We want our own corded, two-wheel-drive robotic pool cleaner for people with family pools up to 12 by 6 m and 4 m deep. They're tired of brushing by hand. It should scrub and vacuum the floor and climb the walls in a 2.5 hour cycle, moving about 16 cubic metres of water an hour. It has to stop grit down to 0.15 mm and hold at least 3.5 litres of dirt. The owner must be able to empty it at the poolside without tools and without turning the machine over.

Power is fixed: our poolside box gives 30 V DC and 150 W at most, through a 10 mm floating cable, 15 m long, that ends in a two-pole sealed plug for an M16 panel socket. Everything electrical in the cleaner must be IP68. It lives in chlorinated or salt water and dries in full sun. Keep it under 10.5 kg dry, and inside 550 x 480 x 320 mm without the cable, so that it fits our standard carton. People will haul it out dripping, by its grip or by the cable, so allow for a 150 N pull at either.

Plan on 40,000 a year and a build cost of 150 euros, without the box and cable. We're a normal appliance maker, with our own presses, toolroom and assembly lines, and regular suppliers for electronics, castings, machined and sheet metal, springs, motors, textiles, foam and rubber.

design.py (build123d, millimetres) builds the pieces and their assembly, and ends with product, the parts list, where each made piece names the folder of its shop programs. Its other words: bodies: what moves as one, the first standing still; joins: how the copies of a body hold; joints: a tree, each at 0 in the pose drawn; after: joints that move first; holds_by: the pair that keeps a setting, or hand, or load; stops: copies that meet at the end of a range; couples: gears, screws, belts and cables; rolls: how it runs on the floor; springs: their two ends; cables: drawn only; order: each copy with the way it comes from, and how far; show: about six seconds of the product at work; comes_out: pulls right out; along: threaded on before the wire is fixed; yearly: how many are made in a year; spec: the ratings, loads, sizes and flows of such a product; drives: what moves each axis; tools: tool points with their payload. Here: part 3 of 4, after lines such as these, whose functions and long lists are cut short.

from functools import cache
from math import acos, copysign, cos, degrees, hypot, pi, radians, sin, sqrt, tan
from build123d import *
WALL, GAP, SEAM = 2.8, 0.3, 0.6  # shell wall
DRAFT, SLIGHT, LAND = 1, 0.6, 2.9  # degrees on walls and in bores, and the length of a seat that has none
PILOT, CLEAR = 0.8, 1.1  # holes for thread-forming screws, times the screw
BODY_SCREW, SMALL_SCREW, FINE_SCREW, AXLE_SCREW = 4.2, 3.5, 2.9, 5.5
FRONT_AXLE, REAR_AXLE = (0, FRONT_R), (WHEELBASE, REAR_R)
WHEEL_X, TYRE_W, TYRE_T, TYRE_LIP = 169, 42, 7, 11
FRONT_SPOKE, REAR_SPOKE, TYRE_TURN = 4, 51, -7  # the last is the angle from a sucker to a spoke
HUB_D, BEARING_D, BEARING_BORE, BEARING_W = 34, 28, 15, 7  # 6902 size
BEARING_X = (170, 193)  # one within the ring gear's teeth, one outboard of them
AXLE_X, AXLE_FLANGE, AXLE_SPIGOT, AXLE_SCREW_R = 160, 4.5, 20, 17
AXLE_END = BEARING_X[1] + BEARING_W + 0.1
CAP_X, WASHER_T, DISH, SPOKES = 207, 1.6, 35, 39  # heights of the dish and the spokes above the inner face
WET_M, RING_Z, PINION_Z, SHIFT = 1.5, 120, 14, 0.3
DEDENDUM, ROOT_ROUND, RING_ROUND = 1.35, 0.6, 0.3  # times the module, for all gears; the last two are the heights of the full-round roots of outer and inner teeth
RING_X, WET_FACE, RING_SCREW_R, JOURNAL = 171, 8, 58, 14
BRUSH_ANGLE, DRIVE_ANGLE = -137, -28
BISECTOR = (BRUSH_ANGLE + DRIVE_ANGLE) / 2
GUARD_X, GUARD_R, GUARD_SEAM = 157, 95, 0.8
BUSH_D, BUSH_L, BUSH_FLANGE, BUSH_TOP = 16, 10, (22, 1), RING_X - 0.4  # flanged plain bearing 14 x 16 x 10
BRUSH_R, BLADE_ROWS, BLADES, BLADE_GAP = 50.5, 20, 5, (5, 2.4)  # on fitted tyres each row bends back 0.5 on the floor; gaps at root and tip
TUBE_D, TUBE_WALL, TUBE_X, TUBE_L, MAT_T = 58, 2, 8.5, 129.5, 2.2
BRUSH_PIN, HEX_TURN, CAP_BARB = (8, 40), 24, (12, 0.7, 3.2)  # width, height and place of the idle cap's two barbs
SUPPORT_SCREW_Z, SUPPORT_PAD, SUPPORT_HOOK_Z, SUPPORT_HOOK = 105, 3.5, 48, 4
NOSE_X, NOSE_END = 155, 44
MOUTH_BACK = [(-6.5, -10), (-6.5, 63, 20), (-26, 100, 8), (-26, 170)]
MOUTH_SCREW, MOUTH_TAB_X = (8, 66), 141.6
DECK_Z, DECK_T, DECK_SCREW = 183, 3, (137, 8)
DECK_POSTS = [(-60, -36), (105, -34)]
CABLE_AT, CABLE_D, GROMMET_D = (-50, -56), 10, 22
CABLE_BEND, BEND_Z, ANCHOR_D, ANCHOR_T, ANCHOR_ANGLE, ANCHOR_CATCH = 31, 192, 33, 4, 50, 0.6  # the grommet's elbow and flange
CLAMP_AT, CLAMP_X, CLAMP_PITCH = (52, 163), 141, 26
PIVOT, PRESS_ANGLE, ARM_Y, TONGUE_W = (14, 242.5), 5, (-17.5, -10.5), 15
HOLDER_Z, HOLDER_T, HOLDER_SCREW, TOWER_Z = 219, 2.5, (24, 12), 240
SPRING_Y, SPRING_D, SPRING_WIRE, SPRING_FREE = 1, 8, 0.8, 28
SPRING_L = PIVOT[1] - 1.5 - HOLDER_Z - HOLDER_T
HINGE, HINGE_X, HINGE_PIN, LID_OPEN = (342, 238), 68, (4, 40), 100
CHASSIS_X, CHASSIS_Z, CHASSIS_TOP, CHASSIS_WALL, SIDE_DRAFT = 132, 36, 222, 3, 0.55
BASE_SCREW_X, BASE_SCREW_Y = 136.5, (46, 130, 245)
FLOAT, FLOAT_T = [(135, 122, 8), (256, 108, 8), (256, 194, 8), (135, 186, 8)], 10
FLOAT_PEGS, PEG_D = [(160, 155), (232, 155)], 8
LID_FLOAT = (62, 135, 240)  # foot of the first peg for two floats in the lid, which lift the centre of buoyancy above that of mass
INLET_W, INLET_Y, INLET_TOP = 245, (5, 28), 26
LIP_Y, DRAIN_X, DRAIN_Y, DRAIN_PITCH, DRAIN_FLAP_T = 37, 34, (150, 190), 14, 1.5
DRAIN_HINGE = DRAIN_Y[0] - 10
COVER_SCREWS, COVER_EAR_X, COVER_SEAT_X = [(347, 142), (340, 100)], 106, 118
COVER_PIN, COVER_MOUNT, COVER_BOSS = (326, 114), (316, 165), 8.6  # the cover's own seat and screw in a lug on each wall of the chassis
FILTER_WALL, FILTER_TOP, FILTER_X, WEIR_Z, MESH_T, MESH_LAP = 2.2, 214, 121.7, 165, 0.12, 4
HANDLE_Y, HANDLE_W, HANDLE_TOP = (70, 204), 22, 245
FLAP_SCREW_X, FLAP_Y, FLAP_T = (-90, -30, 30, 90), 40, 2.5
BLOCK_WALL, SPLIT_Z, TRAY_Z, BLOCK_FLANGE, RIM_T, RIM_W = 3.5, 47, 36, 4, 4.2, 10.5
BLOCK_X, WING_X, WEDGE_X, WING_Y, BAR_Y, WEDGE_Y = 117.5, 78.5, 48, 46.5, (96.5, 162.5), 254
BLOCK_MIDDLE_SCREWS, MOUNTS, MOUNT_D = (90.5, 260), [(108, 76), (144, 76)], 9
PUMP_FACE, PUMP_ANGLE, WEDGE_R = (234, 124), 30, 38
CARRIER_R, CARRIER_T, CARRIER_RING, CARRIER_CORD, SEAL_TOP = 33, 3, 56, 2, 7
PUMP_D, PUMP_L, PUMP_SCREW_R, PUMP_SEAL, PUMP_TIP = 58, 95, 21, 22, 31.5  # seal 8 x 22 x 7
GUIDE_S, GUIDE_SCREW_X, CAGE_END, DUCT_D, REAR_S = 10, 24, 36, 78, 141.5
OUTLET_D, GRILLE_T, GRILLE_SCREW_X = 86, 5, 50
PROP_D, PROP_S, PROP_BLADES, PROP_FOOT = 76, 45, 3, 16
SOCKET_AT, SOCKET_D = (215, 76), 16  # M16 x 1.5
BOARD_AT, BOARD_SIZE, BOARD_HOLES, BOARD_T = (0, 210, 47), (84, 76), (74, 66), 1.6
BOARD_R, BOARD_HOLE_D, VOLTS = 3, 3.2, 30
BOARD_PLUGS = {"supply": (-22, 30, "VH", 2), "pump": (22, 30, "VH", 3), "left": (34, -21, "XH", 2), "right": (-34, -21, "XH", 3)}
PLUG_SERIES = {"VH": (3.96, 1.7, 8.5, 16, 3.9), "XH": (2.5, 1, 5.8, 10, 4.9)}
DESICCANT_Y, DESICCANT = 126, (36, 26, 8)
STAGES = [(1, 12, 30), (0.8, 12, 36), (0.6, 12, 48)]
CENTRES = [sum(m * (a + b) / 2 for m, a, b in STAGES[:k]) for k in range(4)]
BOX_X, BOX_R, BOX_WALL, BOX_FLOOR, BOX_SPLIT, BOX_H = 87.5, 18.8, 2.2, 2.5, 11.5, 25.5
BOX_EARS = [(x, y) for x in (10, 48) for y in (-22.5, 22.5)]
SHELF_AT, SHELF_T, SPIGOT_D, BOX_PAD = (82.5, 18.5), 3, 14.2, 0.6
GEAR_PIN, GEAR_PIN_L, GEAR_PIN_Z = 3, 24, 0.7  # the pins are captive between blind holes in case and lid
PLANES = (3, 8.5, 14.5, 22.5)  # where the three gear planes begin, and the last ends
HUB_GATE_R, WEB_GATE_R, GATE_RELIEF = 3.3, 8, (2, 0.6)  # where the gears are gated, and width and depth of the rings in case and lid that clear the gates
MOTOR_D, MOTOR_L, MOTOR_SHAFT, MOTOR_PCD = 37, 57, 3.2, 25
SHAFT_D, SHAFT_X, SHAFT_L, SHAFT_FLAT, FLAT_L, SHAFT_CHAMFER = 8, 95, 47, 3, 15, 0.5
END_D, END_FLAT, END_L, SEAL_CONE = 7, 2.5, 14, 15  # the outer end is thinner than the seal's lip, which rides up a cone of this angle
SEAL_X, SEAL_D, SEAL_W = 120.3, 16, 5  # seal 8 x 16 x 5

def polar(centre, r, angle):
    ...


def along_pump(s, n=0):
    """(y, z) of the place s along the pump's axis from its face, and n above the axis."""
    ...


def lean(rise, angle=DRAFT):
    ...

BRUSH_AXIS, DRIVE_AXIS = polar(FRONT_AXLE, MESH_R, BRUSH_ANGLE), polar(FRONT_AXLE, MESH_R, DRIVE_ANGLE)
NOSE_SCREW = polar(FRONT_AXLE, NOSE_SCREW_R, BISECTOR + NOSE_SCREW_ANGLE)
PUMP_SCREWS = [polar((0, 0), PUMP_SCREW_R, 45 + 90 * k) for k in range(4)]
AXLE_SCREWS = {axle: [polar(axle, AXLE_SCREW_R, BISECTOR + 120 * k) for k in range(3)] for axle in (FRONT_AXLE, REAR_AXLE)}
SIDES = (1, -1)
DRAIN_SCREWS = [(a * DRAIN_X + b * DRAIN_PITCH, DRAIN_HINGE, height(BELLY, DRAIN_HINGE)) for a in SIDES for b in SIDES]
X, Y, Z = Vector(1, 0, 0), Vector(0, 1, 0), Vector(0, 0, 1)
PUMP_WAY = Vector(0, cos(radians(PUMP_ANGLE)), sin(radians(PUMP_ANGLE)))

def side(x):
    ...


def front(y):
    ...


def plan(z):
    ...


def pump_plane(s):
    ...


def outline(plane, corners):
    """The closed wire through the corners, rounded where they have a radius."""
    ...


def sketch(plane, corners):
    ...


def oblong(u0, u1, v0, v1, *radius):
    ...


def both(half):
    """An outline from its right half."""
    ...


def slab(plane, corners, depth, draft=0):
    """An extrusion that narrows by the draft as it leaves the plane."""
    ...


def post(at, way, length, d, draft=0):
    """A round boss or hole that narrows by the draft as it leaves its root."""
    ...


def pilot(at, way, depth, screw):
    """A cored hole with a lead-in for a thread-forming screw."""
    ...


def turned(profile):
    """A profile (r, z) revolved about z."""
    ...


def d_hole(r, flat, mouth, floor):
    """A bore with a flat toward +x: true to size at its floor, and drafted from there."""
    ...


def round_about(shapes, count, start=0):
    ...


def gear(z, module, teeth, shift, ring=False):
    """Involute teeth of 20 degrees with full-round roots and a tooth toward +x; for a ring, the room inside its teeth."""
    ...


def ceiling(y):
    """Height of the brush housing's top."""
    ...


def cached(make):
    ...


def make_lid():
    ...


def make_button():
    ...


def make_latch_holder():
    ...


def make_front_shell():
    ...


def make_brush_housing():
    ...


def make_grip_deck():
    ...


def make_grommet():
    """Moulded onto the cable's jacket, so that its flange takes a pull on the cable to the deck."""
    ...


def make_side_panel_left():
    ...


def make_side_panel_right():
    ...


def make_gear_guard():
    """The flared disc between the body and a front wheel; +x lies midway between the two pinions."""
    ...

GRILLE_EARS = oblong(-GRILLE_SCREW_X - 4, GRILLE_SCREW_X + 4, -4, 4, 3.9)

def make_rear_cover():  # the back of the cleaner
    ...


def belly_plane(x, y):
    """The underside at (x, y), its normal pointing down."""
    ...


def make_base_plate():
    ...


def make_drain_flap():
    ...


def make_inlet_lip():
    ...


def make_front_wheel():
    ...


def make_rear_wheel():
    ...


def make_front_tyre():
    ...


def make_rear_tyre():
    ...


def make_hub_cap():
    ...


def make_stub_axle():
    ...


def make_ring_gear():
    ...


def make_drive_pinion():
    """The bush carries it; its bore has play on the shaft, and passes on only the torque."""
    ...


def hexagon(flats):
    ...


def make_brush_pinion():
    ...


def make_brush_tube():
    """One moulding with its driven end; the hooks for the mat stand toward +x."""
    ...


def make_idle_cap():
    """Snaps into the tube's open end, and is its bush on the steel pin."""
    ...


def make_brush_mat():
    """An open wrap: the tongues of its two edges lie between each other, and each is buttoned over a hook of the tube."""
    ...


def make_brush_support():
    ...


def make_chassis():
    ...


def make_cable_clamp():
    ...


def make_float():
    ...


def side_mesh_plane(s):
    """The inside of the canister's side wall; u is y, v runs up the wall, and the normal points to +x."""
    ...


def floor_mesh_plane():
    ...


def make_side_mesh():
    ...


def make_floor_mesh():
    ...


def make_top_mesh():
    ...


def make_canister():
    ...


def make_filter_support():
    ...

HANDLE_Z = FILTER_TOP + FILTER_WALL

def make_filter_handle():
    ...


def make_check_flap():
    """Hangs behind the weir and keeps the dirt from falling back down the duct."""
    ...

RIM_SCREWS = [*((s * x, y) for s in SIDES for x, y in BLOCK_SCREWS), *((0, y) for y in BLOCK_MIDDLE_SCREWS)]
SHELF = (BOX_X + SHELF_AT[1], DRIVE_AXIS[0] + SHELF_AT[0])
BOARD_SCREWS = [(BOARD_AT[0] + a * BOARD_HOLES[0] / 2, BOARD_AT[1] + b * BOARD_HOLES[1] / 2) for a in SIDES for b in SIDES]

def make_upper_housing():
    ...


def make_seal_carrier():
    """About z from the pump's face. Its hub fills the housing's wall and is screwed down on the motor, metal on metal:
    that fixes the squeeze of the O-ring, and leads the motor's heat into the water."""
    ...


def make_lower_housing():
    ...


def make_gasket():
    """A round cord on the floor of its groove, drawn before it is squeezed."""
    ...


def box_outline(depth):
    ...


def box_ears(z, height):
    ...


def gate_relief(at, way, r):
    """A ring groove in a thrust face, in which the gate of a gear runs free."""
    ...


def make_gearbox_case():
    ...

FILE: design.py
def make_gearbox_lid():
    floor, x, z = PLANES[3] + 0.15, *SHELF_AT
    with BuildPart() as lid:
        add(slab(plan(BOX_SPLIT), box_outline(0), BOX_H - BOX_SPLIT, DRAFT))
        add(box_ears(BOX_SPLIT, BOX_H - BOX_SPLIT))
        add(slab(plan(z - 7), oblong(x - 7, x + 5, -SHELF_T / 2 - 0.06, SHELF_T / 2 + 0.06), BOX_H - z + 7, 0.5))
        add(slab(plan(BOX_SPLIT), box_outline(BOX_WALL), floor - BOX_SPLIT, DRAFT), mode=Mode.SUBTRACT)
        add([post((0, 0, BOX_H), Z, 3, SPIGOT_D), post((CENTRES[2], 0, floor), -Z, floor - PLANES[2] - 0.1, 7, DRAFT)])
        add(post((CENTRES[3], 0, floor), -Z, floor - PLANES[1] - 0.4, 5.4, DRAFT))  # keeps the motor's pinion on its shaft
        add(gate_relief((0, 0, floor), Z, WEB_GATE_R), mode=Mode.SUBTRACT)
        add([post((0, 0, 0), Z, 30, SHAFT_D + 0.15), *(post((c, 0, GEAR_PIN_Z + GEAR_PIN_L + 0.1), -Z, 15, GEAR_PIN + 0.05) for c in CENTRES[1:3]),
             *(pilot((*at, BOX_SPLIT), Z, 12, FINE_SCREW) for at in BOX_EARS), post((x, -3, z), Y, 6, CLEAR * SMALL_SCREW)], mode=Mode.SUBTRACT)
    return lid.part


def cored_wheel(module, teeth, z0, z1, hub):
    """A gear wheel's teeth, rim and web."""
    rim = module * (teeth / 2 - SHIFT - DEDENDUM) - 2
    pocket = turned([(hub, z0 - 1), (rim, z0 - 1), (rim - 0.2, z1 - 2.4), (hub + 0.2, z1 - 2.4)])
    return Solid.extrude(gear(z0, module, teeth, -SHIFT), Z * (z1 - z0)) - pocket


def make_output_gear():
    module, _, teeth = STAGES[0]
    with BuildPart() as wheel:
        add(cored_wheel(module, teeth, PLANES[2], PLANES[3], SHAFT_D / 2 + 2))
        add(post((0, 0, PLANES[2] + 1), -Z, PLANES[2] + 0.85 - BOX_FLOOR, SHAFT_D + 3.25, SLIGHT))
        add([d_hole(SHAFT_D / 2 - 0.04, SHAFT_FLAT, PLANES[3], SHAFT_X - BOX_X), post((0, 0, 0), Z, 10, 5, DRAFT), post((0, 0, PLANES[3]), -Z, 0.5, SHAFT_D + 1.1, 45)], mode=Mode.SUBTRACT)
        # three crush ribs without draft hold the shaft square
        crush = slab(plan(SHAFT_X - BOX_X), oblong(SHAFT_D / 2 - 0.05, SHAFT_D / 2 + 0.5, -0.6, 0.6), FLAT_L - 1)
        add([crush.rotate(Axis.Z, angle) for angle in (60, 180, 300)])
    return wheel.part


def double_gear(stage):
    """The pinion of one stage on the wheel of the next."""
    (fine, small, _), (finer, _, large) = STAGES[stage:stage + 2]
    low, middle, top = PLANES[1 - stage:4 - stage]
    with BuildPart() as wheel:
        add(cored_wheel(finer, large, low, middle - 0.5, HUB_GATE_R + 0.7))
        extrude(gear(middle - 0.5, fine, small, SHIFT), min(top - middle + 0.4, 8), dir=Z)
        add(post((0, 0, middle - 1), Z, top - middle + 0.9, 6.2, DRAFT))
        add([post((0, 0, end), Z * way, (top - low) / 2, GEAR_PIN + 0.15 + lean(top - low, SLIGHT), SLIGHT) for end, way in ((low, 1), (top, -1))], mode=Mode.SUBTRACT)
    return wheel.part


def make_second_gear():
    return double_gear(0)


def make_first_gear():
    return double_gear(1)


def make_motor_pinion():
    module, teeth, _ = STAGES[2]
    with BuildPart() as pinion:
        extrude(gear(PLANES[0], module, teeth, SHIFT), PLANES[1] - PLANES[0] - 0.2, dir=Z)
        add(d_hole(MOTOR_SHAFT / 2 - 0.03, 1.2, PLANES[0], PLANES[1] - 0.2), mode=Mode.SUBTRACT)
    return pinion.part


TRACK_END = SHAFT_L - END_L - (SHAFT_D - END_D) / 2 / lean(1, SEAL_CONE)


def make_output_shaft():
    r, end, c = SHAFT_D / 2, END_D / 2, SHAFT_CHAMFER
    with BuildPart() as shaft:
        revolve(sketch(Plane.XZ, [(0, 0), (r - c, 0), (r, c), (r, TRACK_END), (end, SHAFT_L - END_L), (end, SHAFT_L - c), (end - c, SHAFT_L), (0, SHAFT_L)]), Axis.Z)
        for z, flat, length in ((0, SHAFT_FLAT, FLAT_L), (SHAFT_L - END_L, END_FLAT, END_L)):
            extrude(sketch(plan(z), oblong(flat, r + 1, -r, r)), length, dir=Z, mode=Mode.SUBTRACT)
    return shaft.part


GUIDE_END = REAR_S - GRILLE_T - GAP


def make_flow_guide():
    """About z from the pump's face: a foot, a slotted cage, and the duct."""
    foot, r, grow = GUIDE_S + 2.5, DUCT_D / 2, lean(GUIDE_END - CAGE_END, 0.6)
    with BuildPart() as guide:
        revolve(sketch(Plane.XZ, [(10, GUIDE_S), (34, GUIDE_S), (r + 2.4, CAGE_END), (r + 2.4 + grow, GUIDE_END), (r + grow, GUIDE_END), (r, CAGE_END), (32, foot), (10, foot)]), Axis.Z)
        add(round_about([slab(plan(GUIDE_S), [(31.5, -3.9), (48, -6), (48, 6), (31.5, 3.9)], CAGE_END - GUIDE_S, DRAFT)], 18), mode=Mode.SUBTRACT)
        add([post((s * GUIDE_SCREW_X, 0, GUIDE_S), Z, 2.5, 3.4) for s in SIDES], mode=Mode.SUBTRACT)
    return guide.part


def make_outlet_grille():
    rim = OUTLET_D / 2 - GAP - 1.3
    with BuildPart() as grille:
        for ring, half in ((5, 1.1), (16.5, 0.8), (28, 0.8), (rim, 1.3)):
            revolve(sketch(Plane.XZ, [(ring - half, 0), (ring + half, 0), (ring + half - 0.15, -GRILLE_T), (ring - half + 0.15, -GRILLE_T)]), Axis.Z)
        add(round_about([slab(plan(0), oblong(5, rim, -1.1, 1.1), -GRILLE_T, 1.5)], 8))
        add(slab(plan(0), GRILLE_EARS, -WALL) - post((0, 0, 0), -Z, GRILLE_T, 2 * rim))
        add([post((s * GRILLE_SCREW_X, 0, 0), -Z, WALL, CLEAR * SMALL_SCREW) for s in SIDES], mode=Mode.SUBTRACT)
    return grille.part


BLADE = [(7, 6, 6), (38.5, 24, 4.5)]  # radius, half chord and half rise at the root and the tip


def blade(above, below, chord=1):
    """A left-hand blade along +x, between two faces that lie above and below its middle. It blows along +z when it turns anticlockwise."""
    cuts = [outline(side(x), [(chord * c, PROP_S - chord * h + above), (-chord * c, PROP_S + chord * h + above),
                              (-chord * c, max(PROP_S + chord * h - below, 0)), (chord * c, max(PROP_S - chord * h - below, 0))]) for x, c, h in BLADE]
    return Solid.make_loft(cuts, ruled=True)


def make_propeller():
    top = PROP_S + 9
    with BuildPart() as propeller:
        add(round_about([blade(1.1, 1.1) & post((0, 0, 0), Z, 70, PROP_D)], PROP_BLADES))
        revolve(sketch(Plane.XZ, [(0, PROP_FOOT), (5.8, PROP_FOOT), (6, PUMP_TIP - 3), (9.5, PUMP_TIP + 5), (9.3, top, 0.6), (0, top)]), Axis.Z)
        revolve(sketch(Plane.XZ, [(0, PUMP_TIP + 2.5), (4, PUMP_TIP + 2.5), (6.6, PUMP_TIP + 7), (6.9, top), (0, top)]), Axis.Z, mode=Mode.SUBTRACT)
        add([d_hole(3.02, 2.52, PROP_FOOT, PUMP_TIP), post((0, 0, PROP_FOOT), Z, 0.6, 7.4, 45), post((0, 0, PUMP_TIP), Z, 3, 3.3)], mode=Mode.SUBTRACT)
    return propeller.part


def make_board():
    with BuildPart() as board:
        with BuildSketch():
            RectangleRounded(*BOARD_SIZE, BOARD_R)
            with GridLocations(*BOARD_HOLES, 2, 2):
                Circle(BOARD_HOLE_D / 2, mode=Mode.SUBTRACT)
            for x, y, series, poles in BOARD_PLUGS.values():
                pitch, hole, *_ = PLUG_SERIES[series]
                with Locations((x, y)), GridLocations(pitch, 0, poles, 1):
                    Circle(hole / 2, mode=Mode.SUBTRACT)
        extrude(amount=BOARD_T)
    return board.part


# ---------------------------------------------------------------- bought parts and the spring
def make_screw(d, length, tapping=True):
    """Pan head with a cross recess: a thread-forming screw, or ISO 7045."""
    r, head, high = d / 2, *((0.95 * d, 0.83 * d) if tapping else {3: (2.8, 2.4), 4: (4, 3.1)}[d])
    tip = [(0.1 * d, -length), (r, 0.8 * d - length)] if tapping else [(0.39 * d, -length), (r, 0.12 * d - length)]
    with BuildPart() as screw:
        revolve(sketch(Plane.XZ, [(0, -length), *tip, (r, 0), (head, 0), (head, 0.55 * high), (0.62 * head, high), (0, high)]), Axis.Z)
        add(round_about([slab(front(0.1 * d), both([(0.15 * d, 0.4 * high), (0.5 * d, high + 0.1)]), 0.2 * d)], 4)[:2], mode=Mode.SUBTRACT)
    return screw.part


def make_ring(bore, outside, width):
    with BuildPart() as ring:
        revolve(sketch(Plane.XZ, oblong(bore / 2, outside / 2, 0, width)), Axis.Z)
    return ring.part


def make_bush():
    """Its flange's face at z = 0."""
    r, (flange, thick) = JOURNAL / 2 + 0.03, BUSH_FLANGE
    with BuildPart() as bush:
        revolve(sketch(Plane.XZ, [(r, -BUSH_L), (BUSH_D / 2 - 0.3, -BUSH_L), (BUSH_D / 2, 0.8 - BUSH_L), (BUSH_D / 2, -thick), (flange / 2, -thick), (flange / 2, 0), (r + 0.4, 0), (r, -0.4)]), Axis.Z)
    return bush.part

def make_bearing_ring(edge, play):
    """A ring of a wheel bearing, from its bore or its outside to the race; the balls go with the inner ring."""
    r, low, high = 9.6 + play, 2 - play, BEARING_W - 2 + play
    with BuildPart() as ring:
        revolve(sketch(Plane.XZ, [(edge / 2, 0), (r, 0), (r, low), (r + 2.4, low), (r + 2.4, high), (r, high), (r, BEARING_W), (edge / 2, BEARING_W)]), Axis.Z)
    return ring.part


def make_o_ring(bore, cord):
    with BuildPart() as ring:
        Torus((bore + cord) / 2, cord / 2)
    return ring.part


def make_lip_seal(outside, width):
    r = outside / 2
    with BuildPart() as seal:
        revolve(sketch(Plane.XZ, [(4.3, 0), (r, 0), (r, width), (r - 1.2, width), (r - 1.2, 1.2), (5.4, 1.2), (5, width - 0.6), (3.85, width - 1.4)]), Axis.Z)
    return seal.part


def make_dowel(d, length):
    with BuildPart() as pin:
        Cylinder(d / 2, length, align=(Align.CENTER, Align.CENTER, Align.MIN))
        chamfer(pin.edges().filter_by(GeomType.CIRCLE), d / 10)
    return pin.part


def motor_can(d, length, pilot_d, pilot_h, shaft, screws, screw):
    """A motor's can, its face at z = 0, with its rotor's room."""
    with BuildPart() as can:
        revolve(sketch(Plane.XZ, [(0, -length), (d / 2, -length, 2), (d / 2, 0, 1), (pilot_d / 2, 0), (pilot_d / 2, pilot_h), (shaft / 2 + 0.05, pilot_h), (shaft / 2 + 0.05, -10.05),
                                  (0.3 * d + 0.5, -10.05), (0.3 * d + 0.5, 14.05 - length), (shaft / 2 + 0.05, 14.05 - length), (shaft / 2 + 0.05, 4 - length), (0, 4 - length)]), Axis.Z)
        add([post((*at, 0), -Z, 2 * screw, screw) for at in screws], mode=Mode.SUBTRACT)
    return can.part


def armature(d, length, shaft, end):
    return [(0, 4.1 - length), (shaft / 2, 4.1 - length), (shaft / 2, 14.15 - length), (0.3 * d, 14.15 - length), (0.3 * d, -10.15), (shaft / 2, -10.15), *end]


def make_traction_motor():
    return motor_can(MOTOR_D, MOTOR_L, 13, 2.4, MOTOR_SHAFT, [(0, s * MOTOR_PCD / 2) for s in SIDES], 3)


def make_traction_rotor():
    tip = PLANES[1] - 0.2
    with BuildPart() as rotor:
        revolve(sketch(Plane.XZ, armature(MOTOR_D, MOTOR_L, MOTOR_SHAFT, [(MOTOR_SHAFT / 2, tip), (0, tip)])), Axis.Z)
        extrude(sketch(plan(PLANES[0]), oblong(1.2, 3, -2, 2)), 10, dir=Z, mode=Mode.SUBTRACT)
    return rotor.part


def make_pump_motor():
    return motor_can(PUMP_D, PUMP_L, PUMP_SEAL - 0.1, 3, SHAFT_D, PUMP_SCREWS, 4)


def make_pump_rotor():
    step, tip = PROP_FOOT + BLOCK_WALL, PUMP_TIP + BLOCK_WALL - 0.1
    with BuildPart() as rotor:
        revolve(sketch(Plane.XZ, armature(PUMP_D, PUMP_L, SHAFT_D, [(4, step - 0.5), (3.5, step), (3, step), (3, tip - 0.4), (2.6, tip), (1.5, tip), (1.5, tip - 10), (0, tip - 10)])), Axis.Z)
        extrude(sketch(plan(step), oblong(2.5, 5, -4, 4)), 20, dir=Z, mode=Mode.SUBTRACT)
    return rotor.part


def make_socket():
    """Panel socket, its flange and seal inside the wall at z = 0, its thread outward."""
    with BuildPart() as socket:
        revolve(sketch(Plane.XZ, [(0, -9), (6, -9), (6, -3), (11, -3), (11, 0), (SOCKET_D / 2, 0), (SOCKET_D / 2, 20), (5.5, 20), (5.5, 10), (0, 10)]), Axis.Z)
    return socket.part


def make_socket_nut():
    with BuildPart() as nut:
        extrude(sketch(plan(0), hexagon(20)), 4, dir=Z)
        Hole(SOCKET_D / 2)
    return nut.part


def make_plug():
    with BuildPart() as plug:
        revolve(sketch(Plane.XZ, [(0, 10), (5.4, 10), (5.4, 20), (SOCKET_D / 2, 20), (SOCKET_D / 2, 12), (11, 12, 1), (11, 27, 1), (8.5, 27), (7, 46), (0, 46)]), Axis.Z)
    return plug.part


def make_lead_plug(name):
    _, _, series, poles = BOARD_PLUGS[name]
    pitch, _, depth, high, ends = PLUG_SERIES[series]
    with BuildPart() as plug:
        Box((poles - 1) * pitch + ends, depth, high, align=(Align.CENTER, Align.CENTER, Align.MIN))
        with Locations((0, depth / 2, 0.6 * high)):
            Box(3.5, 0.3 * depth, 0.55 * high)
    return plug.part


def make_desiccant():
    with BuildPart() as bag:
        Box(*DESICCANT, align=(Align.CENTER, Align.CENTER, Align.MIN))
        fillet(bag.edges(), 3)
    return bag.part


def make_latch_spring():
    return make_ring(SPRING_D - 2 * SPRING_WIRE, SPRING_D, SPRING_L)


# ---------------------------------------------------------------- places
def on_side(s, x, at, angle=0):
    """z points outward on side s, and x along the angle in the side view."""
    return Location(Plane((s * x, *at), x_dir=(0, *polar((0, 0), 1, angle)), z_dir=X * s))


def facing(at, way):
    return Location(Plane(at, z_dir=way))


def in_box(s, x=0, y=0, z=0):
    return on_side(s, BOX_X, DRIVE_AXIS) * Pos(x, y, z)


def on_pump(s, x=0, n=0):
    return Location(pump_plane(s)) * Pos(x, n)


def in_lid(s):
    """A float lying on its pegs in the lid."""
    x, y, z = LID_FLOAT
    return Location(Plane((s * x, y, z + FLOAT_T * (s > 0)), x_dir=Y, z_dir=-Z * s)) * Pos(-FLOAT_PEGS[0][0], -FLOAT_PEGS[0][1])


def in_ring(angle):
    """How a pinion stands that meshes with the ring at this angle."""
    return angle + (FRONT_SPOKE - angle) * RING_Z / PINION_Z


def train():
    """How the output gear, the two double gears and the motor's pinion stand."""
    angles = [in_ring(DRIVE_ANGLE)]
    for _, pinion, teeth in STAGES:
        angles.append(180 + (180 - angles[-1] * teeth) / pinion)
    return angles


GEAR_ANGLES, FLIP = train(), Rot(180, 0, 0)
SEAM_ANGLE = {s: in_ring(BRUSH_ANGLE) + 180 + s * (60 - HEX_TURN) for s in SIDES}
HUBS = [(s, axle) for axle in (FRONT_AXLE, REAR_AXLE) for s in SIDES]
SOCKET_PLACE = Location(Plane((BLOCK_WALL - WEDGE_X + lean(SOCKET_AT[1] - SPLIT_Z + 1), *SOCKET_AT), z_dir=Vector(-1, 0, lean(1))))
PLUG_AT = {name: (BOARD_AT[0] + x, BOARD_AT[1] + y, BOARD_AT[2] + BOARD_T) for name, (x, y, _, _) in BOARD_PLUGS.items()}

if __name__ == "__main__":
    part = cached
    body_13, body_16, body_22 = (make_screw(BODY_SCREW, length) for length in (13, 16, 22))
    small_13, small_16 = (make_screw(SMALL_SCREW, length) for length in (13, 16))
    fine_9, fine_13 = (make_screw(FINE_SCREW, length) for length in (9.5, 13))
    wheel_screw = make_screw(AXLE_SCREW, 19)
    m3_6, m3_8, m4_12 = make_screw(3, 6, False), make_screw(3, 8, False), make_screw(4, 12, False)
    inner_ring, outer_ring = make_bearing_ring(BEARING_BORE, 0), make_bearing_ring(BEARING_D, 0.08)
    washer, gear_pin, hinge_pin = make_ring(6.4, 18, WASHER_T), make_dowel(GEAR_PIN, GEAR_PIN_L), make_dowel(*HINGE_PIN)
    bush = make_bush()
    shaft_ring, screw_ring, output_seal = make_o_ring(SHAFT_D, 3.5), make_o_ring(4, 1), make_lip_seal(SEAL_D, SEAL_W)
    assembly = Compound(children=[
        Location() * part(make_chassis),  # Chassis-1
        Location() * part(make_base_plate),  # Base plate-1
        Location() * part(make_side_panel_left),  # Left side panel-1
        Location() * part(make_side_panel_right),  # Right side panel-1
        Location() * part(make_front_shell),  # Front shell-1
        Location() * part(make_brush_housing),  # Brush housing-1
        Location() * part(make_grip_deck),  # Grip deck-1
        Location() * part(make_rear_cover),  # Rear cover-1
        on_pump(REAR_S) * part(make_outlet_grille),  # Outlet grille-1
        Pos(*CABLE_AT, DECK_Z) * part(make_grommet),  # Cable grommet-1
        on_side(-1, CLAMP_X, CLAMP_AT, 90) * part(make_cable_clamp),  # Cable clamp-1
        *[Location(side(x)) * part(make_float) for x in (CHASSIS_X, -CHASSIS_X - FLOAT_T)], *[in_lid(s) * part(make_float) for s in SIDES],  # Float
        Location(belly_plane(0, LIP_Y)) * FLIP * part(make_inlet_lip),  # Inlet lip-1
        *[Location(belly_plane(s * DRAIN_X, DRAIN_HINGE)) * part(make_drain_flap) for s in SIDES],  # Drain flap
        *[on_side(s, GUARD_X, FRONT_AXLE, BISECTOR) * part(make_gear_guard) for s in SIDES],  # Gear guard
        *[on_side(s, BUSH_TOP, at) * bush for s in SIDES for at in (DRIVE_AXIS, BRUSH_AXIS)],  # Pinion bush
        # lid and latch
        Location() * part(make_lid),  # Lid-1
        Location() * part(make_button),  # Lid button-1
        Location() * part(make_latch_holder),  # Latch holder-1
        Pos(0, SPRING_Y, HOLDER_Z + HOLDER_T) * part(make_latch_spring),  # Latch spring-1
        *[on_side(s, HINGE_X - HINGE_PIN[1] / 2, HINGE) * hinge_pin for s in SIDES],  # Hinge pin
        # wheels
        *[on_side(s, AXLE_X, axle, BISECTOR) * part(make_stub_axle) for s, axle in HUBS],  # Stub axle
        *[on_side(s, WHEEL_X, FRONT_AXLE, FRONT_SPOKE) * part(make_front_wheel) for s in SIDES],  # Front wheel
        *[on_side(s, WHEEL_X, FRONT_AXLE, FRONT_SPOKE) * Rot(0, 0, -TYRE_TURN) * part(make_front_tyre) for s in SIDES],  # Front tyre
        *[on_side(s, RING_X, FRONT_AXLE, FRONT_SPOKE) * part(make_ring_gear) for s in SIDES],  # Ring gear
        *[on_side(s, WHEEL_X, REAR_AXLE, REAR_SPOKE) * part(make_rear_wheel) for s in SIDES],  # Rear wheel
        *[on_side(s, WHEEL_X, REAR_AXLE, REAR_SPOKE) * part(make_rear_tyre) for s in SIDES],  # Rear tyre
        *[on_side(s, x, axle) * inner_ring for s, axle in HUBS for x in BEARING_X],  # Bearing inner ring
        *[on_side(s, x, axle) * outer_ring for s, axle in HUBS for x in BEARING_X],  # Bearing outer ring
        *[on_side(s, AXLE_END, axle) * washer for s, axle in HUBS],  # Wheel washer
        *[on_side(s, AXLE_END + WASHER_T, axle) * wheel_screw for s, axle in HUBS],  # Wheel screw
        *[on_side(s, CAP_X, axle) * part(make_hub_cap) for s, axle in HUBS],  # Hub cap
        # brush
        Location() * part(make_brush_support),  # Brush support-1
        on_side(1, -BRUSH_PIN[1] / 2, BRUSH_AXIS) * make_dowel(*BRUSH_PIN),  # Brush pin-1
        *[on_side(s, TUBE_X, BRUSH_AXIS, SEAM_ANGLE[s]) * part(make_brush_tube) for s in SIDES],  # Brush tube
        *[on_side(s, TUBE_X, BRUSH_AXIS, SEAM_ANGLE[s]) * Rot(0, 0, -180 / BLADE_ROWS) * part(make_brush_mat) for s in SIDES],  # Brush mat
        *[on_side(s, TUBE_X, BRUSH_AXIS, SEAM_ANGLE[s]) * FLIP * part(make_idle_cap) for s in SIDES],  # Brush idle cap
        *[on_side(s, RING_X, BRUSH_AXIS, in_ring(BRUSH_ANGLE)) * part(make_brush_pinion) for s in SIDES],  # Brush pinion
        # filter
        Location() * part(make_canister),  # Filter canister-1
        *[Location(side_mesh_plane(s)) * part(make_side_mesh) for s in SIDES],  # Side mesh
        Location(floor_mesh_plane()) * part(make_floor_mesh),  # Floor mesh-1
        Location() * part(make_filter_support),  # Filter support-1
        Pos(0, 0, HANDLE_Z - MESH_T) * part(make_top_mesh),  # Top mesh-1
        Location() * part(make_filter_handle),  # Filter handle-1
        Location() * part(make_check_flap),  # Check flap-1
        # motor block
        Location() * part(make_upper_housing),  # Upper housing-1
        Location() * part(make_lower_housing),  # Lower housing-1
        Location() * part(make_gasket),  # Housing gasket-1
        Pos(*BOARD_AT) * part(make_board),  # Control board-1
        Pos(*PLUG_AT["supply"]) * make_lead_plug("supply"),  # Lead connector-1
        Pos(*PLUG_AT["pump"]) * make_lead_plug("pump"),  # Pump connector-1
        Pos(*PLUG_AT["left"]) * make_lead_plug("left"),  # Left connector-1
        Pos(*PLUG_AT["right"]) * make_lead_plug("right"),  # Right connector-1
        Pos(0, DESICCANT_Y, TRAY_Z + BLOCK_WALL) * part(make_desiccant),  # Desiccant bag-1
        SOCKET_PLACE * part(make_socket),  # Cable socket-1
        SOCKET_PLACE * Pos(0, 0, BLOCK_WALL + 0.02) * part(make_socket_nut),  # Socket nut-1
        SOCKET_PLACE * part(make_plug),  # Cable plug-1
        # traction
        *[in_box(s) * part(make_gearbox_case) for s in SIDES],  # Gearbox case
        *[in_box(s) * part(make_gearbox_lid) for s in SIDES],  # Gearbox lid
        *[in_box(s, CENTRES[3]) * part(make_traction_motor) for s in SIDES],  # Traction motor
        *[in_box(s, CENTRES[3]) * Rot(0, 0, s * GEAR_ANGLES[3]) * part(make_traction_rotor) for s in SIDES],  # Traction rotor
        *[in_box(s, CENTRES[3]) * Rot(0, 0, s * GEAR_ANGLES[3]) * part(make_motor_pinion) for s in SIDES],  # Motor pinion
        *[in_box(s, CENTRES[2]) * Rot(0, 0, s * GEAR_ANGLES[2]) * part(make_first_gear) for s in SIDES],  # First gear
        *[in_box(s, CENTRES[1]) * Rot(0, 0, s * GEAR_ANGLES[1]) * part(make_second_gear) for s in SIDES],  # Second gear
        *[in_box(s) * Rot(0, 0, s * GEAR_ANGLES[0]) * part(make_output_gear) for s in SIDES],  # Output gear
        *[in_box(s, x, 0, GEAR_PIN_Z) * gear_pin for s in SIDES for x in CENTRES[1:3]],  # Gear pin
        *[on_side(s, SHAFT_X, DRIVE_AXIS, GEAR_ANGLES[0]) * part(make_output_shaft) for s in SIDES],  # Output shaft
        *[on_side(s, SEAL_X - 2.1, DRIVE_AXIS) * shaft_ring for s in SIDES],  # Output O-ring
        *[on_side(s, SEAL_X, DRIVE_AXIS) * output_seal for s in SIDES],  # Output seal
        *[on_side(s, RING_X, DRIVE_AXIS, GEAR_ANGLES[0]) * part(make_drive_pinion) for s in SIDES],  # Drive pinion
        # pump
        on_pump(-BLOCK_WALL) * part(make_pump_motor),  # Pump motor-1
        on_pump(-BLOCK_WALL) * part(make_pump_rotor),  # Pump rotor-1
        on_pump(0) * part(make_seal_carrier),  # Seal carrier-1
        on_pump(0.75) * make_o_ring(CARRIER_RING, CARRIER_CORD),  # Carrier O-ring-1
        on_pump(3 - BLOCK_WALL) * make_lip_seal(PUMP_SEAL, 7),  # Pump seal-1
        *[on_pump(CARRIER_T - 0.4, *at) * screw_ring for at in PUMP_SCREWS],  # Screw O-ring
        on_pump(0) * part(make_flow_guide),  # Flow guide-1
        on_pump(0) * part(make_propeller),  # Propeller-1
        # screws
        *[on_pump(CARRIER_T, *at) * m4_12 for at in PUMP_SCREWS],  # Pump screw
        on_pump(PUMP_TIP + 2.5) * m3_8,  # Propeller screw-1
        *[on_pump(GUIDE_S + 2.5, s * GUIDE_SCREW_X) * m3_8 for s in SIDES],  # Guide screw
        *[in_box(s, CENTRES[3], way * MOTOR_PCD / 2, BOX_FLOOR) * m3_6 for s in SIDES for way in SIDES],  # Motor screw
        *[in_box(s, *at, BOX_SPLIT - 3) * FLIP * fine_13 for s in SIDES for at in BOX_EARS],  # Gearbox screw
        *[facing((s * SHELF[0], SHELF[1], DRIVE_AXIS[1] - SHELF_T / 2), -Z) * small_13 for s in SIDES],  # Shelf screw
        *[Pos(*at, BOARD_AT[2] + BOARD_T) * fine_9 for at in BOARD_SCREWS],  # Board screw
        *[facing((*at, SPLIT_Z - RIM_T), -Z) * small_16 for at in RIM_SCREWS],  # Housing screw
        *[on_side(s, CHASSIS_X, at) * body_13 for s in SIDES for at in MOUNTS],  # Block screw
        *[facing((s * BASE_SCREW_X, y, CHASSIS_Z - WALL), -Z) * body_13 for s in SIDES for y in BASE_SCREW_Y],  # Base screw
        *[facing(Vector(at) - Z * DRAIN_FLAP_T, -Z) * fine_9 for at in DRAIN_SCREWS],  # Flap screw
        *[facing((x, FLAP_Y, FILTER_TOP - FLAP_T), -Z) * fine_9 for x in FLAP_SCREW_X],  # Check flap screw
        *[on_pump(REAR_S, s * GRILLE_SCREW_X) * small_13 for s in SIDES],  # Grille screw
        facing((0, MOUTH_BACK[2][0] - SUPPORT_PAD, SUPPORT_SCREW_Z), -Y) * small_13,  # Support screw-1
        *[facing((*at, ceiling(at[1]) - WALL), Vector(0, -lean(1), -1)) * body_16 for at in DECK_POSTS],  # Grip screw
        *[on_side(s, MOUTH_TAB_X + 2.7, MOUTH_SCREW) * body_13 for s in SIDES],  # Brush housing screw
        *[Pos(s * DECK_SCREW[0], DECK_SCREW[1], DECK_Z + DECK_T) * small_13 for s in SIDES],  # Deck screw
        *[on_side(s, NOSE_X + 0.8, NOSE_SCREW) * body_16 for s in SIDES],  # Front shell screw
        *[on_side(-1, CLAMP_X + 3, (CLAMP_AT[0], CLAMP_AT[1] + way * CLAMP_PITCH / 2)) * small_13 for way in SIDES],  # Clamp screw
        *[on_side(s, COVER_SEAT_X + WALL, at) * body_13 for s in SIDES for at in COVER_SCREWS],  # Rear cover screw
        *[on_side(s, CHASSIS_X, COVER_MOUNT) * body_13 for s in SIDES],  # Cover mount screw
        *[on_side(s, AXLE_X + AXLE_FLANGE, at) * body_22 for s, axle in HUBS for at in AXLE_SCREWS[axle]],  # Axle screw
        *[on_side(s, RING_X + WET_FACE + 0.4, polar(FRONT_AXLE, RING_SCREW_R, FRONT_SPOKE + 120 * k)) * FLIP * small_13 for s in SIDES for k in range(3)],  # Ring screw
        *[facing((s * HOLDER_SCREW[0], HOLDER_SCREW[1], TOWER_Z - HOLDER_T), -Z) * small_13 for s in SIDES],  # Latch screw
        *[Pos(0, y, HANDLE_Z + 3) * small_13 for y in HANDLE_Y],  # Handle screw
    ])


# ---------------------------------------------------------------- product
def copies(name, first, last=None):
    return [f"{name}-{k}" for k in range(first, (last or first) + 1)]


def share(name, k, each):
    """The kth lot of copies, of so many each."""
    return copies(name, (k - 1) * each + 1, k * each)


def put(what, way=None, travel=None, **more):
    return {"put": [what] if isinstance(what, str) else what, **({"from": list(way), "travel": travel} if way else {}), **more}


def group(name, *steps):
    return {"group": name, "steps": list(steps)}


def made(folder, material, finish):
    return {"folder": folder, "material": material, "finish": finish}


def bought(name, material, finish, grams, **more):
    return {"bought": name, "material": material, "finish": finish, "grams": grams, **more}


def tapping(d, length):
    return {"bought": f"TAPPING {d}x{length}", "finish": "stainless steel"}


def thread(male, d, pitch, start, end):
    return {"male": male, "d": d, "pitch": pitch, "from": list(start), "to": list(end)}


def hinge(name, at, axis=X, on="frame", **more):
    return {"name": name, "type": "hinge", "on": on, "moves": name, "at": list(at), "axis": list(axis), **more}


def lead(d, finish, *points):
    return {"d": d, "finish": finish, "through": [["frame", list(at), list(way)] for at, way in points]}


def twin(d, *points):
    """A red and a black core side by side along x, or along a point's third entry."""
    return [lead(d, f"{colour} plastic", *((Vector(at) + (*beside, X)[0] * (s * (d / 2 + 0.1)), way) for at, way, *beside in points))
            for s, colour in zip(SIDES, ("red", "black"))]


def plug_top(name):
    return Vector(PLUG_AT[name]) + Z * PLUG_SERIES[BOARD_PLUGS[name][2]][3]


BLUE, GREY, BLACK, WHITE = "#1230b4 plastic", "#6f93b5 plastic", "#1b1d22 plastic", "#e8e8e2 plastic"
HANDS = [(1, "left", X), (2, "right", -X)]
WHEELS = [(k + 2 * row, f"{hand} {end} wheel", end.capitalize(), out, axle)
          for row, (end, axle) in enumerate((("front", FRONT_AXLE), ("rear", REAR_AXLE))) for k, hand, out in HANDS]
TRAIN = [("output", "Output gear", "Second gear"), ("second gear", "Second gear", "First gear"), ("first gear", "First gear", "Motor pinion"), ("motor", "Motor pinion", None)]
WHEEL_BEARING = "polymer ball bearing 6902, 15 x 28 x 7, acetal rings, glass balls"
TRACTION_MOTOR, PUMP_MOTOR = "DC motor 30 V 20 W 5000 rpm, 37 x 57", "DC pump motor 30 V 80 W 2800 rpm, 58 x 95, with thermal cut-out"
RATIO = RING_Z / PINION_Z * STAGES[0][2] * STAGES[1][2] * STAGES[2][2] / (STAGES[0][1] * STAGES[1][1] * STAGES[2][1])
MOTOR_RPM, PUMP_RPM = 5000, 2800
MOTOR_Y = DRIVE_AXIS[0] + CENTRES[3]
CONNECTORS = {"supply": "Lead connector", "pump": "Pump connector", "left": "Left connector", "right": "Right connector"}


def gearbox_steps(k, hand, out):
    # Teeth, pins and the output's two bearings get PAO grease with PTFE before the lid goes on
    return group(f"{hand} gearbox", put(f"Gearbox case-{k}"), put([f"Traction motor-{k}", f"Traction rotor-{k}"], -out, 15),
                 put(share("Motor screw", k, 2), out, 20), put(f"Motor pinion-{k}", out, 15), put(share("Gear pin", k, 2), out, 15),
                 put(f"First gear-{k}", out, 25), put(f"Second gear-{k}", out, 20), put(f"Output gear-{k}", out, 25),
                 put(f"Gearbox lid-{k}", out, 20), put(share("Gearbox screw", k, 4), -out, 20))


def brush_steps(k, hand, out):
    return group(f"{hand} brush", put(f"Brush tube-{k}"), put(f"Brush idle cap-{k}", -out, 20), put(f"Brush mat-{k}", in_place="wound"))


def wheel_steps(n, name, end, out, axle):
    k = 2 - n % 2
    rings = [[f"Bearing inner ring-{m}", f"Bearing outer ring-{m}"] for m in (2 * n - 1, 2 * n)]
    ring_gear = [put(f"Ring gear-{k}", -out, 20), put(share("Ring screw", k, 3), -out, 30)] if axle == FRONT_AXLE else []
    return [group(name, put(f"{end} wheel-{k}"), put(f"{end} tyre-{k}", out, 45), put(rings[0], -out, 25), put(rings[1], out, 25), *ring_gear),
            put(f"@{name}", out, 45), put(f"Wheel washer-{n}", out, 15), put(f"Wheel screw-{n}", out, 30), put(f"Hub cap-{n}", out, 15)]


product = {
    "name": "Robotic pool cleaner",
    "yearly": 40000,
    "pieces": {
        "Chassis": made("chassis", "PP-GF30", BLACK),
        "Base plate": made("base_plate", "PP", BLACK),
        "Left side panel": made("side_panel_left", "ASA", BLUE),
        "Right side panel": made("side_panel_right", "ASA", BLUE),
        "Front shell": made("front_shell", "ASA", BLUE),
        "Brush housing": made("brush_housing", "ASA", BLUE),
        "Grip deck": made("grip_deck", "ASA", BLUE),
        "Rear cover": made("rear_cover", "ASA", BLUE),
        "Outlet grille": made("outlet_grille", "PP-GF30", BLACK),
        "Cable grommet": made("grommet", "TPU", BLACK),
        "Cable clamp": made("cable_clamp", "PP-GF30", BLACK),
        "Float": made("float", "foam", "white foam"),
        "Inlet lip": made("inlet_lip", "TPE", "dark grey rubber"),
        "Drain flap": made("drain_flap", "silicone", "dark grey rubber"),
        "Gear guard": made("gear_guard", "ASA", BLUE),
        "Lid": made("lid", "ASA", BLUE),
        "Lid button": made("button", "acetal (POM)", "#eef2a0 plastic"),
        "Latch holder": made("latch_holder", "PP-GF30", BLACK),
        "Latch spring": made("latch_spring", "stainless steel 304", "stainless steel"),
        "Stub axle": made("stub_axle", "PP-GF30", BLACK),
        "Front wheel": made("front_wheel", "ASA", GREY),
        "Rear wheel": made("rear_wheel", "ASA", GREY),
        "Front tyre": made("front_tyre", "TPU", "#34557f plastic"),
        "Rear tyre": made("rear_tyre", "TPU", "#101a3c plastic"),
        "Ring gear": made("ring_gear", "acetal (POM)", BLACK),
        "Hub cap": made("hub_cap", "ASA", GREY),
        "Brush support": made("brush_support", "ASA", BLUE),
        "Brush tube": made("brush_tube", "PP", BLACK),
        "Brush mat": made("brush_mat", "TPU", "#1a45c8 plastic"),
        "Brush idle cap": made("idle_cap", "acetal (POM)", BLACK),
        "Brush pinion": made("brush_pinion", "acetal (POM)", WHITE),
        "Drive pinion": made("drive_pinion", "acetal (POM)", WHITE),
        "Filter canister": made("canister", "PP", WHITE),
        "Filter support": made("filter_support", "PP", WHITE),
        "Filter handle": made("filter_handle", "PP", WHITE),
        "Side mesh": made("side_mesh", "fabric", "#8cc8e6 fabric"),  # polyester mesh of 100 microns, as the next two
        "Floor mesh": made("floor_mesh", "fabric", "#8cc8e6 fabric"),
        "Top mesh": made("top_mesh", "fabric", "#8cc8e6 fabric"),
        "Check flap": made("check_flap", "silicone", "light grey rubber"),
        "Upper housing": made("upper_housing", "PP-GF30", BLACK),
        "Lower housing": made("lower_housing", "PP-GF30", BLACK),
        "Housing gasket": made("gasket", "rubber EPDM", "black rubber"),
        "Control board": made("board", "FR4", "green"),
        "Gearbox case": made("gearbox_case", "PA6-GF30", "grey plastic"),
        "Gearbox lid": made("gearbox_lid", "PA6-GF30", "grey plastic"),
        "Motor pinion": made("motor_pinion", "PA6", WHITE),
        "First gear": made("first_gear", "acetal (POM)", WHITE),
        "Second gear": made("second_gear", "PA6", WHITE),
        "Output gear": made("output_gear", "acetal (POM)", WHITE),
        "Output shaft": made("output_shaft", "stainless steel 316", "stainless steel"),
        "Seal carrier": made("seal_carrier", "stainless steel 316", "stainless steel"),
        "Flow guide": made("flow_guide", "PP", BLACK),
        "Propeller": made("propeller", "PP-GF30", BLACK),
        # a motor or a bearing is one bought unit, drawn as its fixed and its turning part
        "Traction motor": bought(TRACTION_MOTOR, "steel", "zinc steel", 170,
                                 threads=[thread(False, 3, 0.5, (0, s * MOTOR_PCD / 2, 0), (0, s * MOTOR_PCD / 2, -6)) for s in SIDES]),
        "Traction rotor": bought(TRACTION_MOTOR, "steel", "steel", 80),
        "Pump motor": bought(PUMP_MOTOR, "steel", "zinc steel", 750,
                             threads=[thread(False, 4, 0.7, (*at, 0), (*at, -8)) for at in PUMP_SCREWS]),
        "Pump rotor": bought(PUMP_MOTOR, "stainless steel 316", "stainless steel", 400,
                             threads=[thread(False, 3, 0.5, (0, 0, PUMP_TIP + BLOCK_WALL - 0.1), (0, 0, PUMP_TIP + BLOCK_WALL - 10.1))]),
        "Bearing inner ring": bought(WHEEL_BEARING, "acetal (POM)", WHITE, 2),
        "Bearing outer ring": bought(WHEEL_BEARING, "acetal (POM)", WHITE, 5),
        "Pinion bush": bought("flanged polymer plain bearing 14 x 16 x 10, for use under water", "PPS-GF40", "dark grey plastic", 1.2),
        "Output seal": bought("shaft lip seal 8 x 16 x 5, NBR, stainless spring", "rubber NBR", "black rubber", 1.5),
        "Pump seal": bought("twin-lip shaft seal 8 x 22 x 7, NBR, stainless spring", "rubber NBR", "black rubber", 3),
        "Output O-ring": {"bought": "ORING 8x3.5", "material": "rubber NBR"},
        "Carrier O-ring": {"bought": f"ORING {CARRIER_RING}x{CARRIER_CORD}", "material": "rubber NBR"},
        "Screw O-ring": {"bought": "ORING 4x1", "material": "rubber NBR"},
        "Cable socket": bought("sealed panel socket IP68, 2 poles, 10 A, M16 x 1.5", "PA6", BLACK, 10, threads=[thread(True, SOCKET_D, 1.5, (0, 0, 20), (0, 0, 0))]),
        "Socket nut": bought("lock nut M16 x 1.5, polyamide", "PA6", BLACK, 1, threads=[thread(False, SOCKET_D, 1.5, (0, 0, 0), (0, 0, 4))]),
        "Cable plug": bought("sealed cable plug IP68, 2 poles, 10 A, on 15 m of floating cable", "PA6", BLACK, 18,
                             threads=[thread(False, SOCKET_D, 1.5, (0, 0, 12), (0, 0, 20))]),  # only its coupling ring turns; the grams are the plug's alone
        **{CONNECTORS[name]: bought(f"keyed header and plug JST {series}, {poles} poles, {dict(VH=10, XH=3)[series]} A", "PA6", WHITE, dict(VH=0.75, XH=0.25)[series] * poles)
           for name, (_, _, series, poles) in BOARD_PLUGS.items()},
        "Desiccant bag": bought("silica gel bag 5 g", "fabric", "#d9b382 fabric", 5),
        "Gear pin": {"bought": f"ISO2338 {GEAR_PIN}x{GEAR_PIN_L}"},
        "Hinge pin": bought("hinge pin 4 x 40, one end knurled, stainless A4", "stainless steel 316", "stainless steel", 4),
        "Brush pin": bought("centre-grooved pin ISO 8742, 8 x 40, stainless A4", "stainless steel 316", "stainless steel", 16),
        "Wheel washer": bought("large washer DIN 9021 M6, stainless A4", "stainless steel 316", "stainless steel", 2.8),
        "Wheel screw": tapping(AXLE_SCREW, 19),
        # the machine screws come with a locking patch on the thread
        "Pump screw": {"bought": "ISO7045 M4x12", "finish": "stainless steel"},
        "Propeller screw": {"bought": "ISO7045 M3x8", "finish": "stainless steel"},
        "Guide screw": {"bought": "ISO7045 M3x8", "finish": "stainless steel"},
        "Motor screw": {"bought": "ISO7045 M3x6"},
        "Gearbox screw": tapping(FINE_SCREW, 13),
        "Housing screw": tapping(SMALL_SCREW, 16),
        "Axle screw": tapping(BODY_SCREW, 22),
        **{f"{name} screw": tapping(FINE_SCREW, 9.5) for name in ("Flap", "Check flap", "Board")},
        **{f"{name} screw": tapping(SMALL_SCREW, 13) for name in ("Shelf", "Deck", "Ring", "Latch", "Handle", "Support", "Clamp", "Grille")},
        **{f"{name} screw": tapping(BODY_SCREW, 13) for name in ("Block", "Base", "Brush housing", "Rear cover", "Cover mount")},
        **{f"{name} screw": tapping(BODY_SCREW, 16) for name in ("Grip", "Front shell")},
    },
    "bodies": {
        "frame": ["Chassis-1"],
        "lid": ["Lid-1", "Latch holder-1", "Latch spring-1", *copies("Latch screw", 1, 2), *copies("Float", 3, 4)],
        "button": ["Lid button-1"],
        "filter": ["Filter canister-1", "Filter support-1", "Filter handle-1", "Check flap-1", "Floor mesh-1", "Top mesh-1", *copies("Side mesh", 1, 2),
                   *copies("Handle screw", 1, 2), *copies("Check flap screw", 1, 4)],
        "pump": ["Pump rotor-1", "Propeller-1", "Propeller screw-1"],
        **{name: [f"{end} wheel-{2 - n % 2}", f"{end} tyre-{2 - n % 2}", f"Hub cap-{n}", *share("Bearing outer ring", n, 2),
                  *([f"Ring gear-{n}", *share("Ring screw", n, 3)] if axle == FRONT_AXLE else [])] for n, name, end, _, axle in WHEELS},
        **{f"{hand} brush": [f"Brush {piece}-{k}" for piece in ("tube", "mat", "idle cap", "pinion")] for k, hand, _ in HANDS},
        **{f"{hand} output": [f"Output gear-{k}", f"Output shaft-{k}", f"Drive pinion-{k}"] for k, hand, _ in HANDS},
        **{f"{hand} second gear": [f"Second gear-{k}"] for k, hand, _ in HANDS},
        **{f"{hand} first gear": [f"First gear-{k}"] for k, hand, _ in HANDS},
        **{f"{hand} motor": [f"Traction rotor-{k}", f"Motor pinion-{k}"] for k, hand, _ in HANDS},
    },
    "joins": [
        ["Cable grommet-1", "Grip deck-1", "snap"], ["Inlet lip-1", "Base plate-1", "snap"], ["Filter support-1", "Filter canister-1", "snap"],
        ["Top mesh-1", "Filter support-1", "overmould"], ["Floor mesh-1", "Filter canister-1", "overmould"], ["Pump seal-1", "Seal carrier-1", "press"],
        ["Desiccant bag-1", "Lower housing-1", "snap"],  # the soft bag is wedged between two ribs
        ["Brush pin-1", "Brush support-1", "press"],  # its grooves aren't drawn
        *[[bush, f"Gear guard-{k}", "press"] for k in (1, 2) for bush in share("Pinion bush", k, 2)],
        *[[f"{plug}-1", "Control board-1", "solder"] for plug in CONNECTORS.values()],  # the header is soldered, and the lead's plug latches onto it
        *[[block, "Lid-1", "press"] for block in copies("Float", 3, 4)],
        *[[f"{a}-{k}", b.format(k), how] for k in (1, 2) for a, b, how in (
            ("Float", "Chassis-1", "press"), ("Side mesh", "Filter canister-1", "overmould"), ("Output seal", "Upper housing-1", "press"),
            ("Hinge pin", "Rear cover-1", "press"),  # its knurl, which isn't drawn, bites into the outermost lug
            ("Front tyre", "Front wheel-{}", "snap"), ("Rear tyre", "Rear wheel-{}", "snap"),  # over the rim's barbed keys
            ("Brush mat", "Brush tube-{}", "snap"), ("Brush idle cap", "Brush tube-{}", "snap"),
            ("Motor pinion", "Traction rotor-{}", "press"), ("Output shaft", "Output gear-{}", "press"))],
        # a light press: the wheel's shoulder, the axle's and the washer locate the bearings even where a seat comes out loose
        *[[ring, f"{end} wheel-{2 - n % 2}", "press"] for n, _, end, _, _ in WHEELS for ring in share("Bearing outer ring", n, 2)],
        *[[f"Hub cap-{n}", f"{end} wheel-{2 - n % 2}", "snap"] for n, _, end, _, _ in WHEELS],
    ],
    "joints": [
        *[hinge(name, (out.X * BEARING_X[1], *axle)) for _, name, _, out, axle in WHEELS],
        *[hinge(f"{hand} brush", (out.X * TUBE_L / 2, *BRUSH_AXIS)) for _, hand, out in HANDS],
        *[hinge(f"{hand} {name}", (out.X * (BOX_X + BOX_SPLIT), DRIVE_AXIS[0] + centre, DRIVE_AXIS[1])) for _, hand, out in HANDS for (name, _, _), centre in zip(TRAIN, CENTRES)],
        hinge("pump", (0, *PUMP_FACE), PUMP_WAY),
        hinge("lid", (0, *HINGE), -X, range=[0, LID_OPEN], after={"button": PRESS_ANGLE}, holds_by="hand"),  # fully open, it leans past centre on its stop
        hinge("button", (0, *PIVOT), on="lid", range=[0, PRESS_ANGLE]),
        {"name": "filter", "type": "slide", "on": "frame", "moves": "filter", "at": [0, sum(INLET_Y) / 2, INLET_TOP], "axis": [0, 0, 1], "range": [0, 220],
         "comes_out": True, "holds_by": "hand", "after": {"button": PRESS_ANGLE, "lid": LID_OPEN}},
    ],
    "stops": [
        {"joint": "lid", "at": 0, "between": ["Lid-1", "Chassis-1"]},
        {"joint": "lid", "at": LID_OPEN, "between": ["Lid-1", "Rear cover-1"]},
        {"joint": "button", "at": 0, "between": ["Lid button-1", "Latch holder-1"]},
        {"joint": "button", "at": PRESS_ANGLE, "between": ["Lid button-1", "Latch holder-1"]},
        {"joint": "filter", "at": 0, "between": ["Filter canister-1", "Base plate-1"]},
    ],
    "springs": [{"copy": "Latch spring-1", "from": ["lid", [0, SPRING_Y, HOLDER_Z + HOLDER_T]], "to": ["button", [0, SPRING_Y, HOLDER_Z + HOLDER_T + SPRING_L]]}],
    "couples": [
        *[{"follows": f"{hand} {name}", "drive": f"{hand} front wheel", "ratio": RING_Z / PINION_Z, "between": [f"{pinion}-{k}", f"Ring gear-{k}"]}
          for k, hand, _ in HANDS for name, pinion in (("output", "Drive pinion"), ("brush", "Brush pinion"))],
        *[{"follows": f"{hand} {follower[0]}", "drive": f"{hand} {name}", "ratio": -teeth / pinion, "between": [f"{small}-{k}", f"{large}-{k}"]}
          for k, hand, _ in HANDS for (name, large, small), follower, (_, pinion, teeth) in zip(TRAIN, TRAIN[1:], STAGES)],
    ],

    # A traction motor gives 0.036 N m, and 0.052 at its current limit; through 257:1 at 75% that is 7 and 10 N m at the wheel, of which the brush takes 3.
    "drives": [
        *[{"joint": f"{hand} front wheel", "by": [f"Traction motor-{k}", f"Traction rotor-{k}"], "rated": 4, "peak": 7, "speed": round(6 * MOTOR_RPM / RATIO)} for k, hand, _ in HANDS],
        # The pump has its peak at the supply's 5 A, while the wheels stand.
        {"joint": "pump", "by": ["Pump motor-1", "Pump rotor-1"], "rated": 0.27, "peak": 0.4, "speed": 6 * PUMP_RPM},
    ],
    "tools": [{"on": "Filter canister-1", "at": [0, 110, 160], "payload_kg": 2}],  # a canister full of wet leaves, estimated
    "rolls": {"along": [0, -1, 0], "wheels": [[name, f"{end} tyre-{2 - n % 2}"] for n, name, end, _, _ in WHEELS]},
    # Rails: 30 V DC, 5 A, from the poolside box (left out; its stop key cuts the 30 V and so all drives), through the floating cable
    #   (2 x 1.5 mm2), the sealed plug and the supply lead to J1; 5 V and 3.3 V, 20 mA, from the regulators U2 (it stands 60 V, so the surge diode protects it) and U5 on the board.
    # Left and right traction motors, 0.55 A each in cleaning, 0.9 A rated, limited to 1.22 A: fuse F2 (2.5 A), H-bridges U3 and U4, each with
    #   a shunt that the controller U1 reads, J2 and J3, twin leads of 0.33 mm2. A bridge that stays at its limit tells of a wall or a jam.
    # Pump motor, 3.6 A rated at 76%, with its own thermal cut-out: fuse F1 (6.3 A), transistor Q1 with driver U6, freewheel diode and shunt, J4,
    #   twin lead of 1 mm2. U1 starts it softly, and stops it when a low current tells that it runs dry or a high one that it is blocked.
    # The wheels have the first call on the supply: U1 adds up the three shunts, and trims the pump's duty to keep the sum under 4.9 A.
    #   Cleaning takes 3.6 + 2 x 0.55 + 0.02 = 4.72 A; with both wheels at their limit the pump is left 2.4 A for that moment.
    # The pump's 24 W of loss leave through the steel seal carrier into the water, the other 12 W through the block's walls.
    # Three-axis accelerometer U7 (pitch and roll: floor, slope, wall, on its back) and thermistor TH1 (stop at 70 C) lie on the board and go to U1.
    # There are no brakes, encoders or fans. Each lead lies in a loop, long enough to be plugged in with the tray lying beside the housing.
    "cables": [
        lead(CABLE_D, "#1746c8 plastic", ((-60, -260, 375), (0, 0.9, -0.42)), ((-57, -155, 319), (0.03, 0.8, -0.6)), ((-55, -104, 278), (0.03, 0.68, -0.73)),
             ((-52, -69, 235), (0.04, 0.5, -0.87)), ((*CABLE_AT, BEND_Z), -Z), *(((x, CABLE_AT[1], BEND_Z - CABLE_BEND), -X) for x in (CABLE_AT[0] - CABLE_BEND, -108)),
             ((1.7 - CLAMP_X, CABLE_AT[1] + 32, CLAMP_AT[1]), Y), ((1.7 - CLAMP_X, *CLAMP_AT), Y), ((1.7 - CLAMP_X, CLAMP_AT[0] + 10, CLAMP_AT[1]), Y),
             ((-140, 112, 125), (0, 0.6, -0.8)), ((-141, 176, SOCKET_AT[1] + 4), Y), ((-106, SOCKET_AT[0], SOCKET_AT[1] + 1), X),
             ((SOCKET_PLACE * Pos(0, 0, 46)).position, X)),
        *twin(2.2, ((SOCKET_PLACE * Pos(0, 0, -9)).position, X, -Y), ((-25, 225, 74), Y), ((-30, 236, 86), Z), ((-36, 218, 101), -Y), ((-36, 186, 101), -Y), ((-36, 177, 110), Z),
              ((-36, 186, 119), Y), ((-36, 212, 122), Y), ((-30, 237, 98), (0.2, 0.5, -1)), (plug_top("supply"), -Z)),
        *[core for _, hand, out in HANDS for core in twin(
            1.8, (plug_top(hand), Z), ((out.X * 37, 177, 72), -Y), ((out.X * 37, 158, 84), (0, -1, 0.4)), ((out.X * 35, 118, 90), -Y), ((out.X * 30, 104, 78), -Z),
            ((out.X * 25, 104, 61), -Z), ((out.X * 23, 114, 51), Y), ((out.X * 22, MOTOR_Y - 4, 61), Z), ((out.X * (BOX_X - MOTOR_L), MOTOR_Y - 4, 70), out, Z * -out.X))],
        *twin(2.2, (plug_top("pump"), Z), ((30, 237, 92), (0.2, -0.4, 1)), ((36, 212, 122), -Y), ((36, 186, 119), -Y), ((36, 177, 110), -Z), ((36, 186, 101), Y),
              ((37, 203, 101), Y), ((38, 212, 92), -Z), ((38, 203, 83), -Y), ((39, 180, 86), -Y), ((PUMP_D / 2, *along_pump(-76)), -X, -Y)),
    ],
    "order": [
        *[gearbox_steps(*hand) for hand in HANDS],
        # The headers go on with the board; the leads are plugged into them last, while the tray lies beside the housing
        group("tray", put("Lower housing-1"), group("board", put("Control board-1"), put([f"{plug}-1" for plug in CONNECTORS.values()], Z, 10)), put("@board", Z, 15),
              put(copies("Board screw", 1, 4), Z, 15), put("Desiccant bag-1", Z, 20), put("Housing gasket-1", Z, 10)),
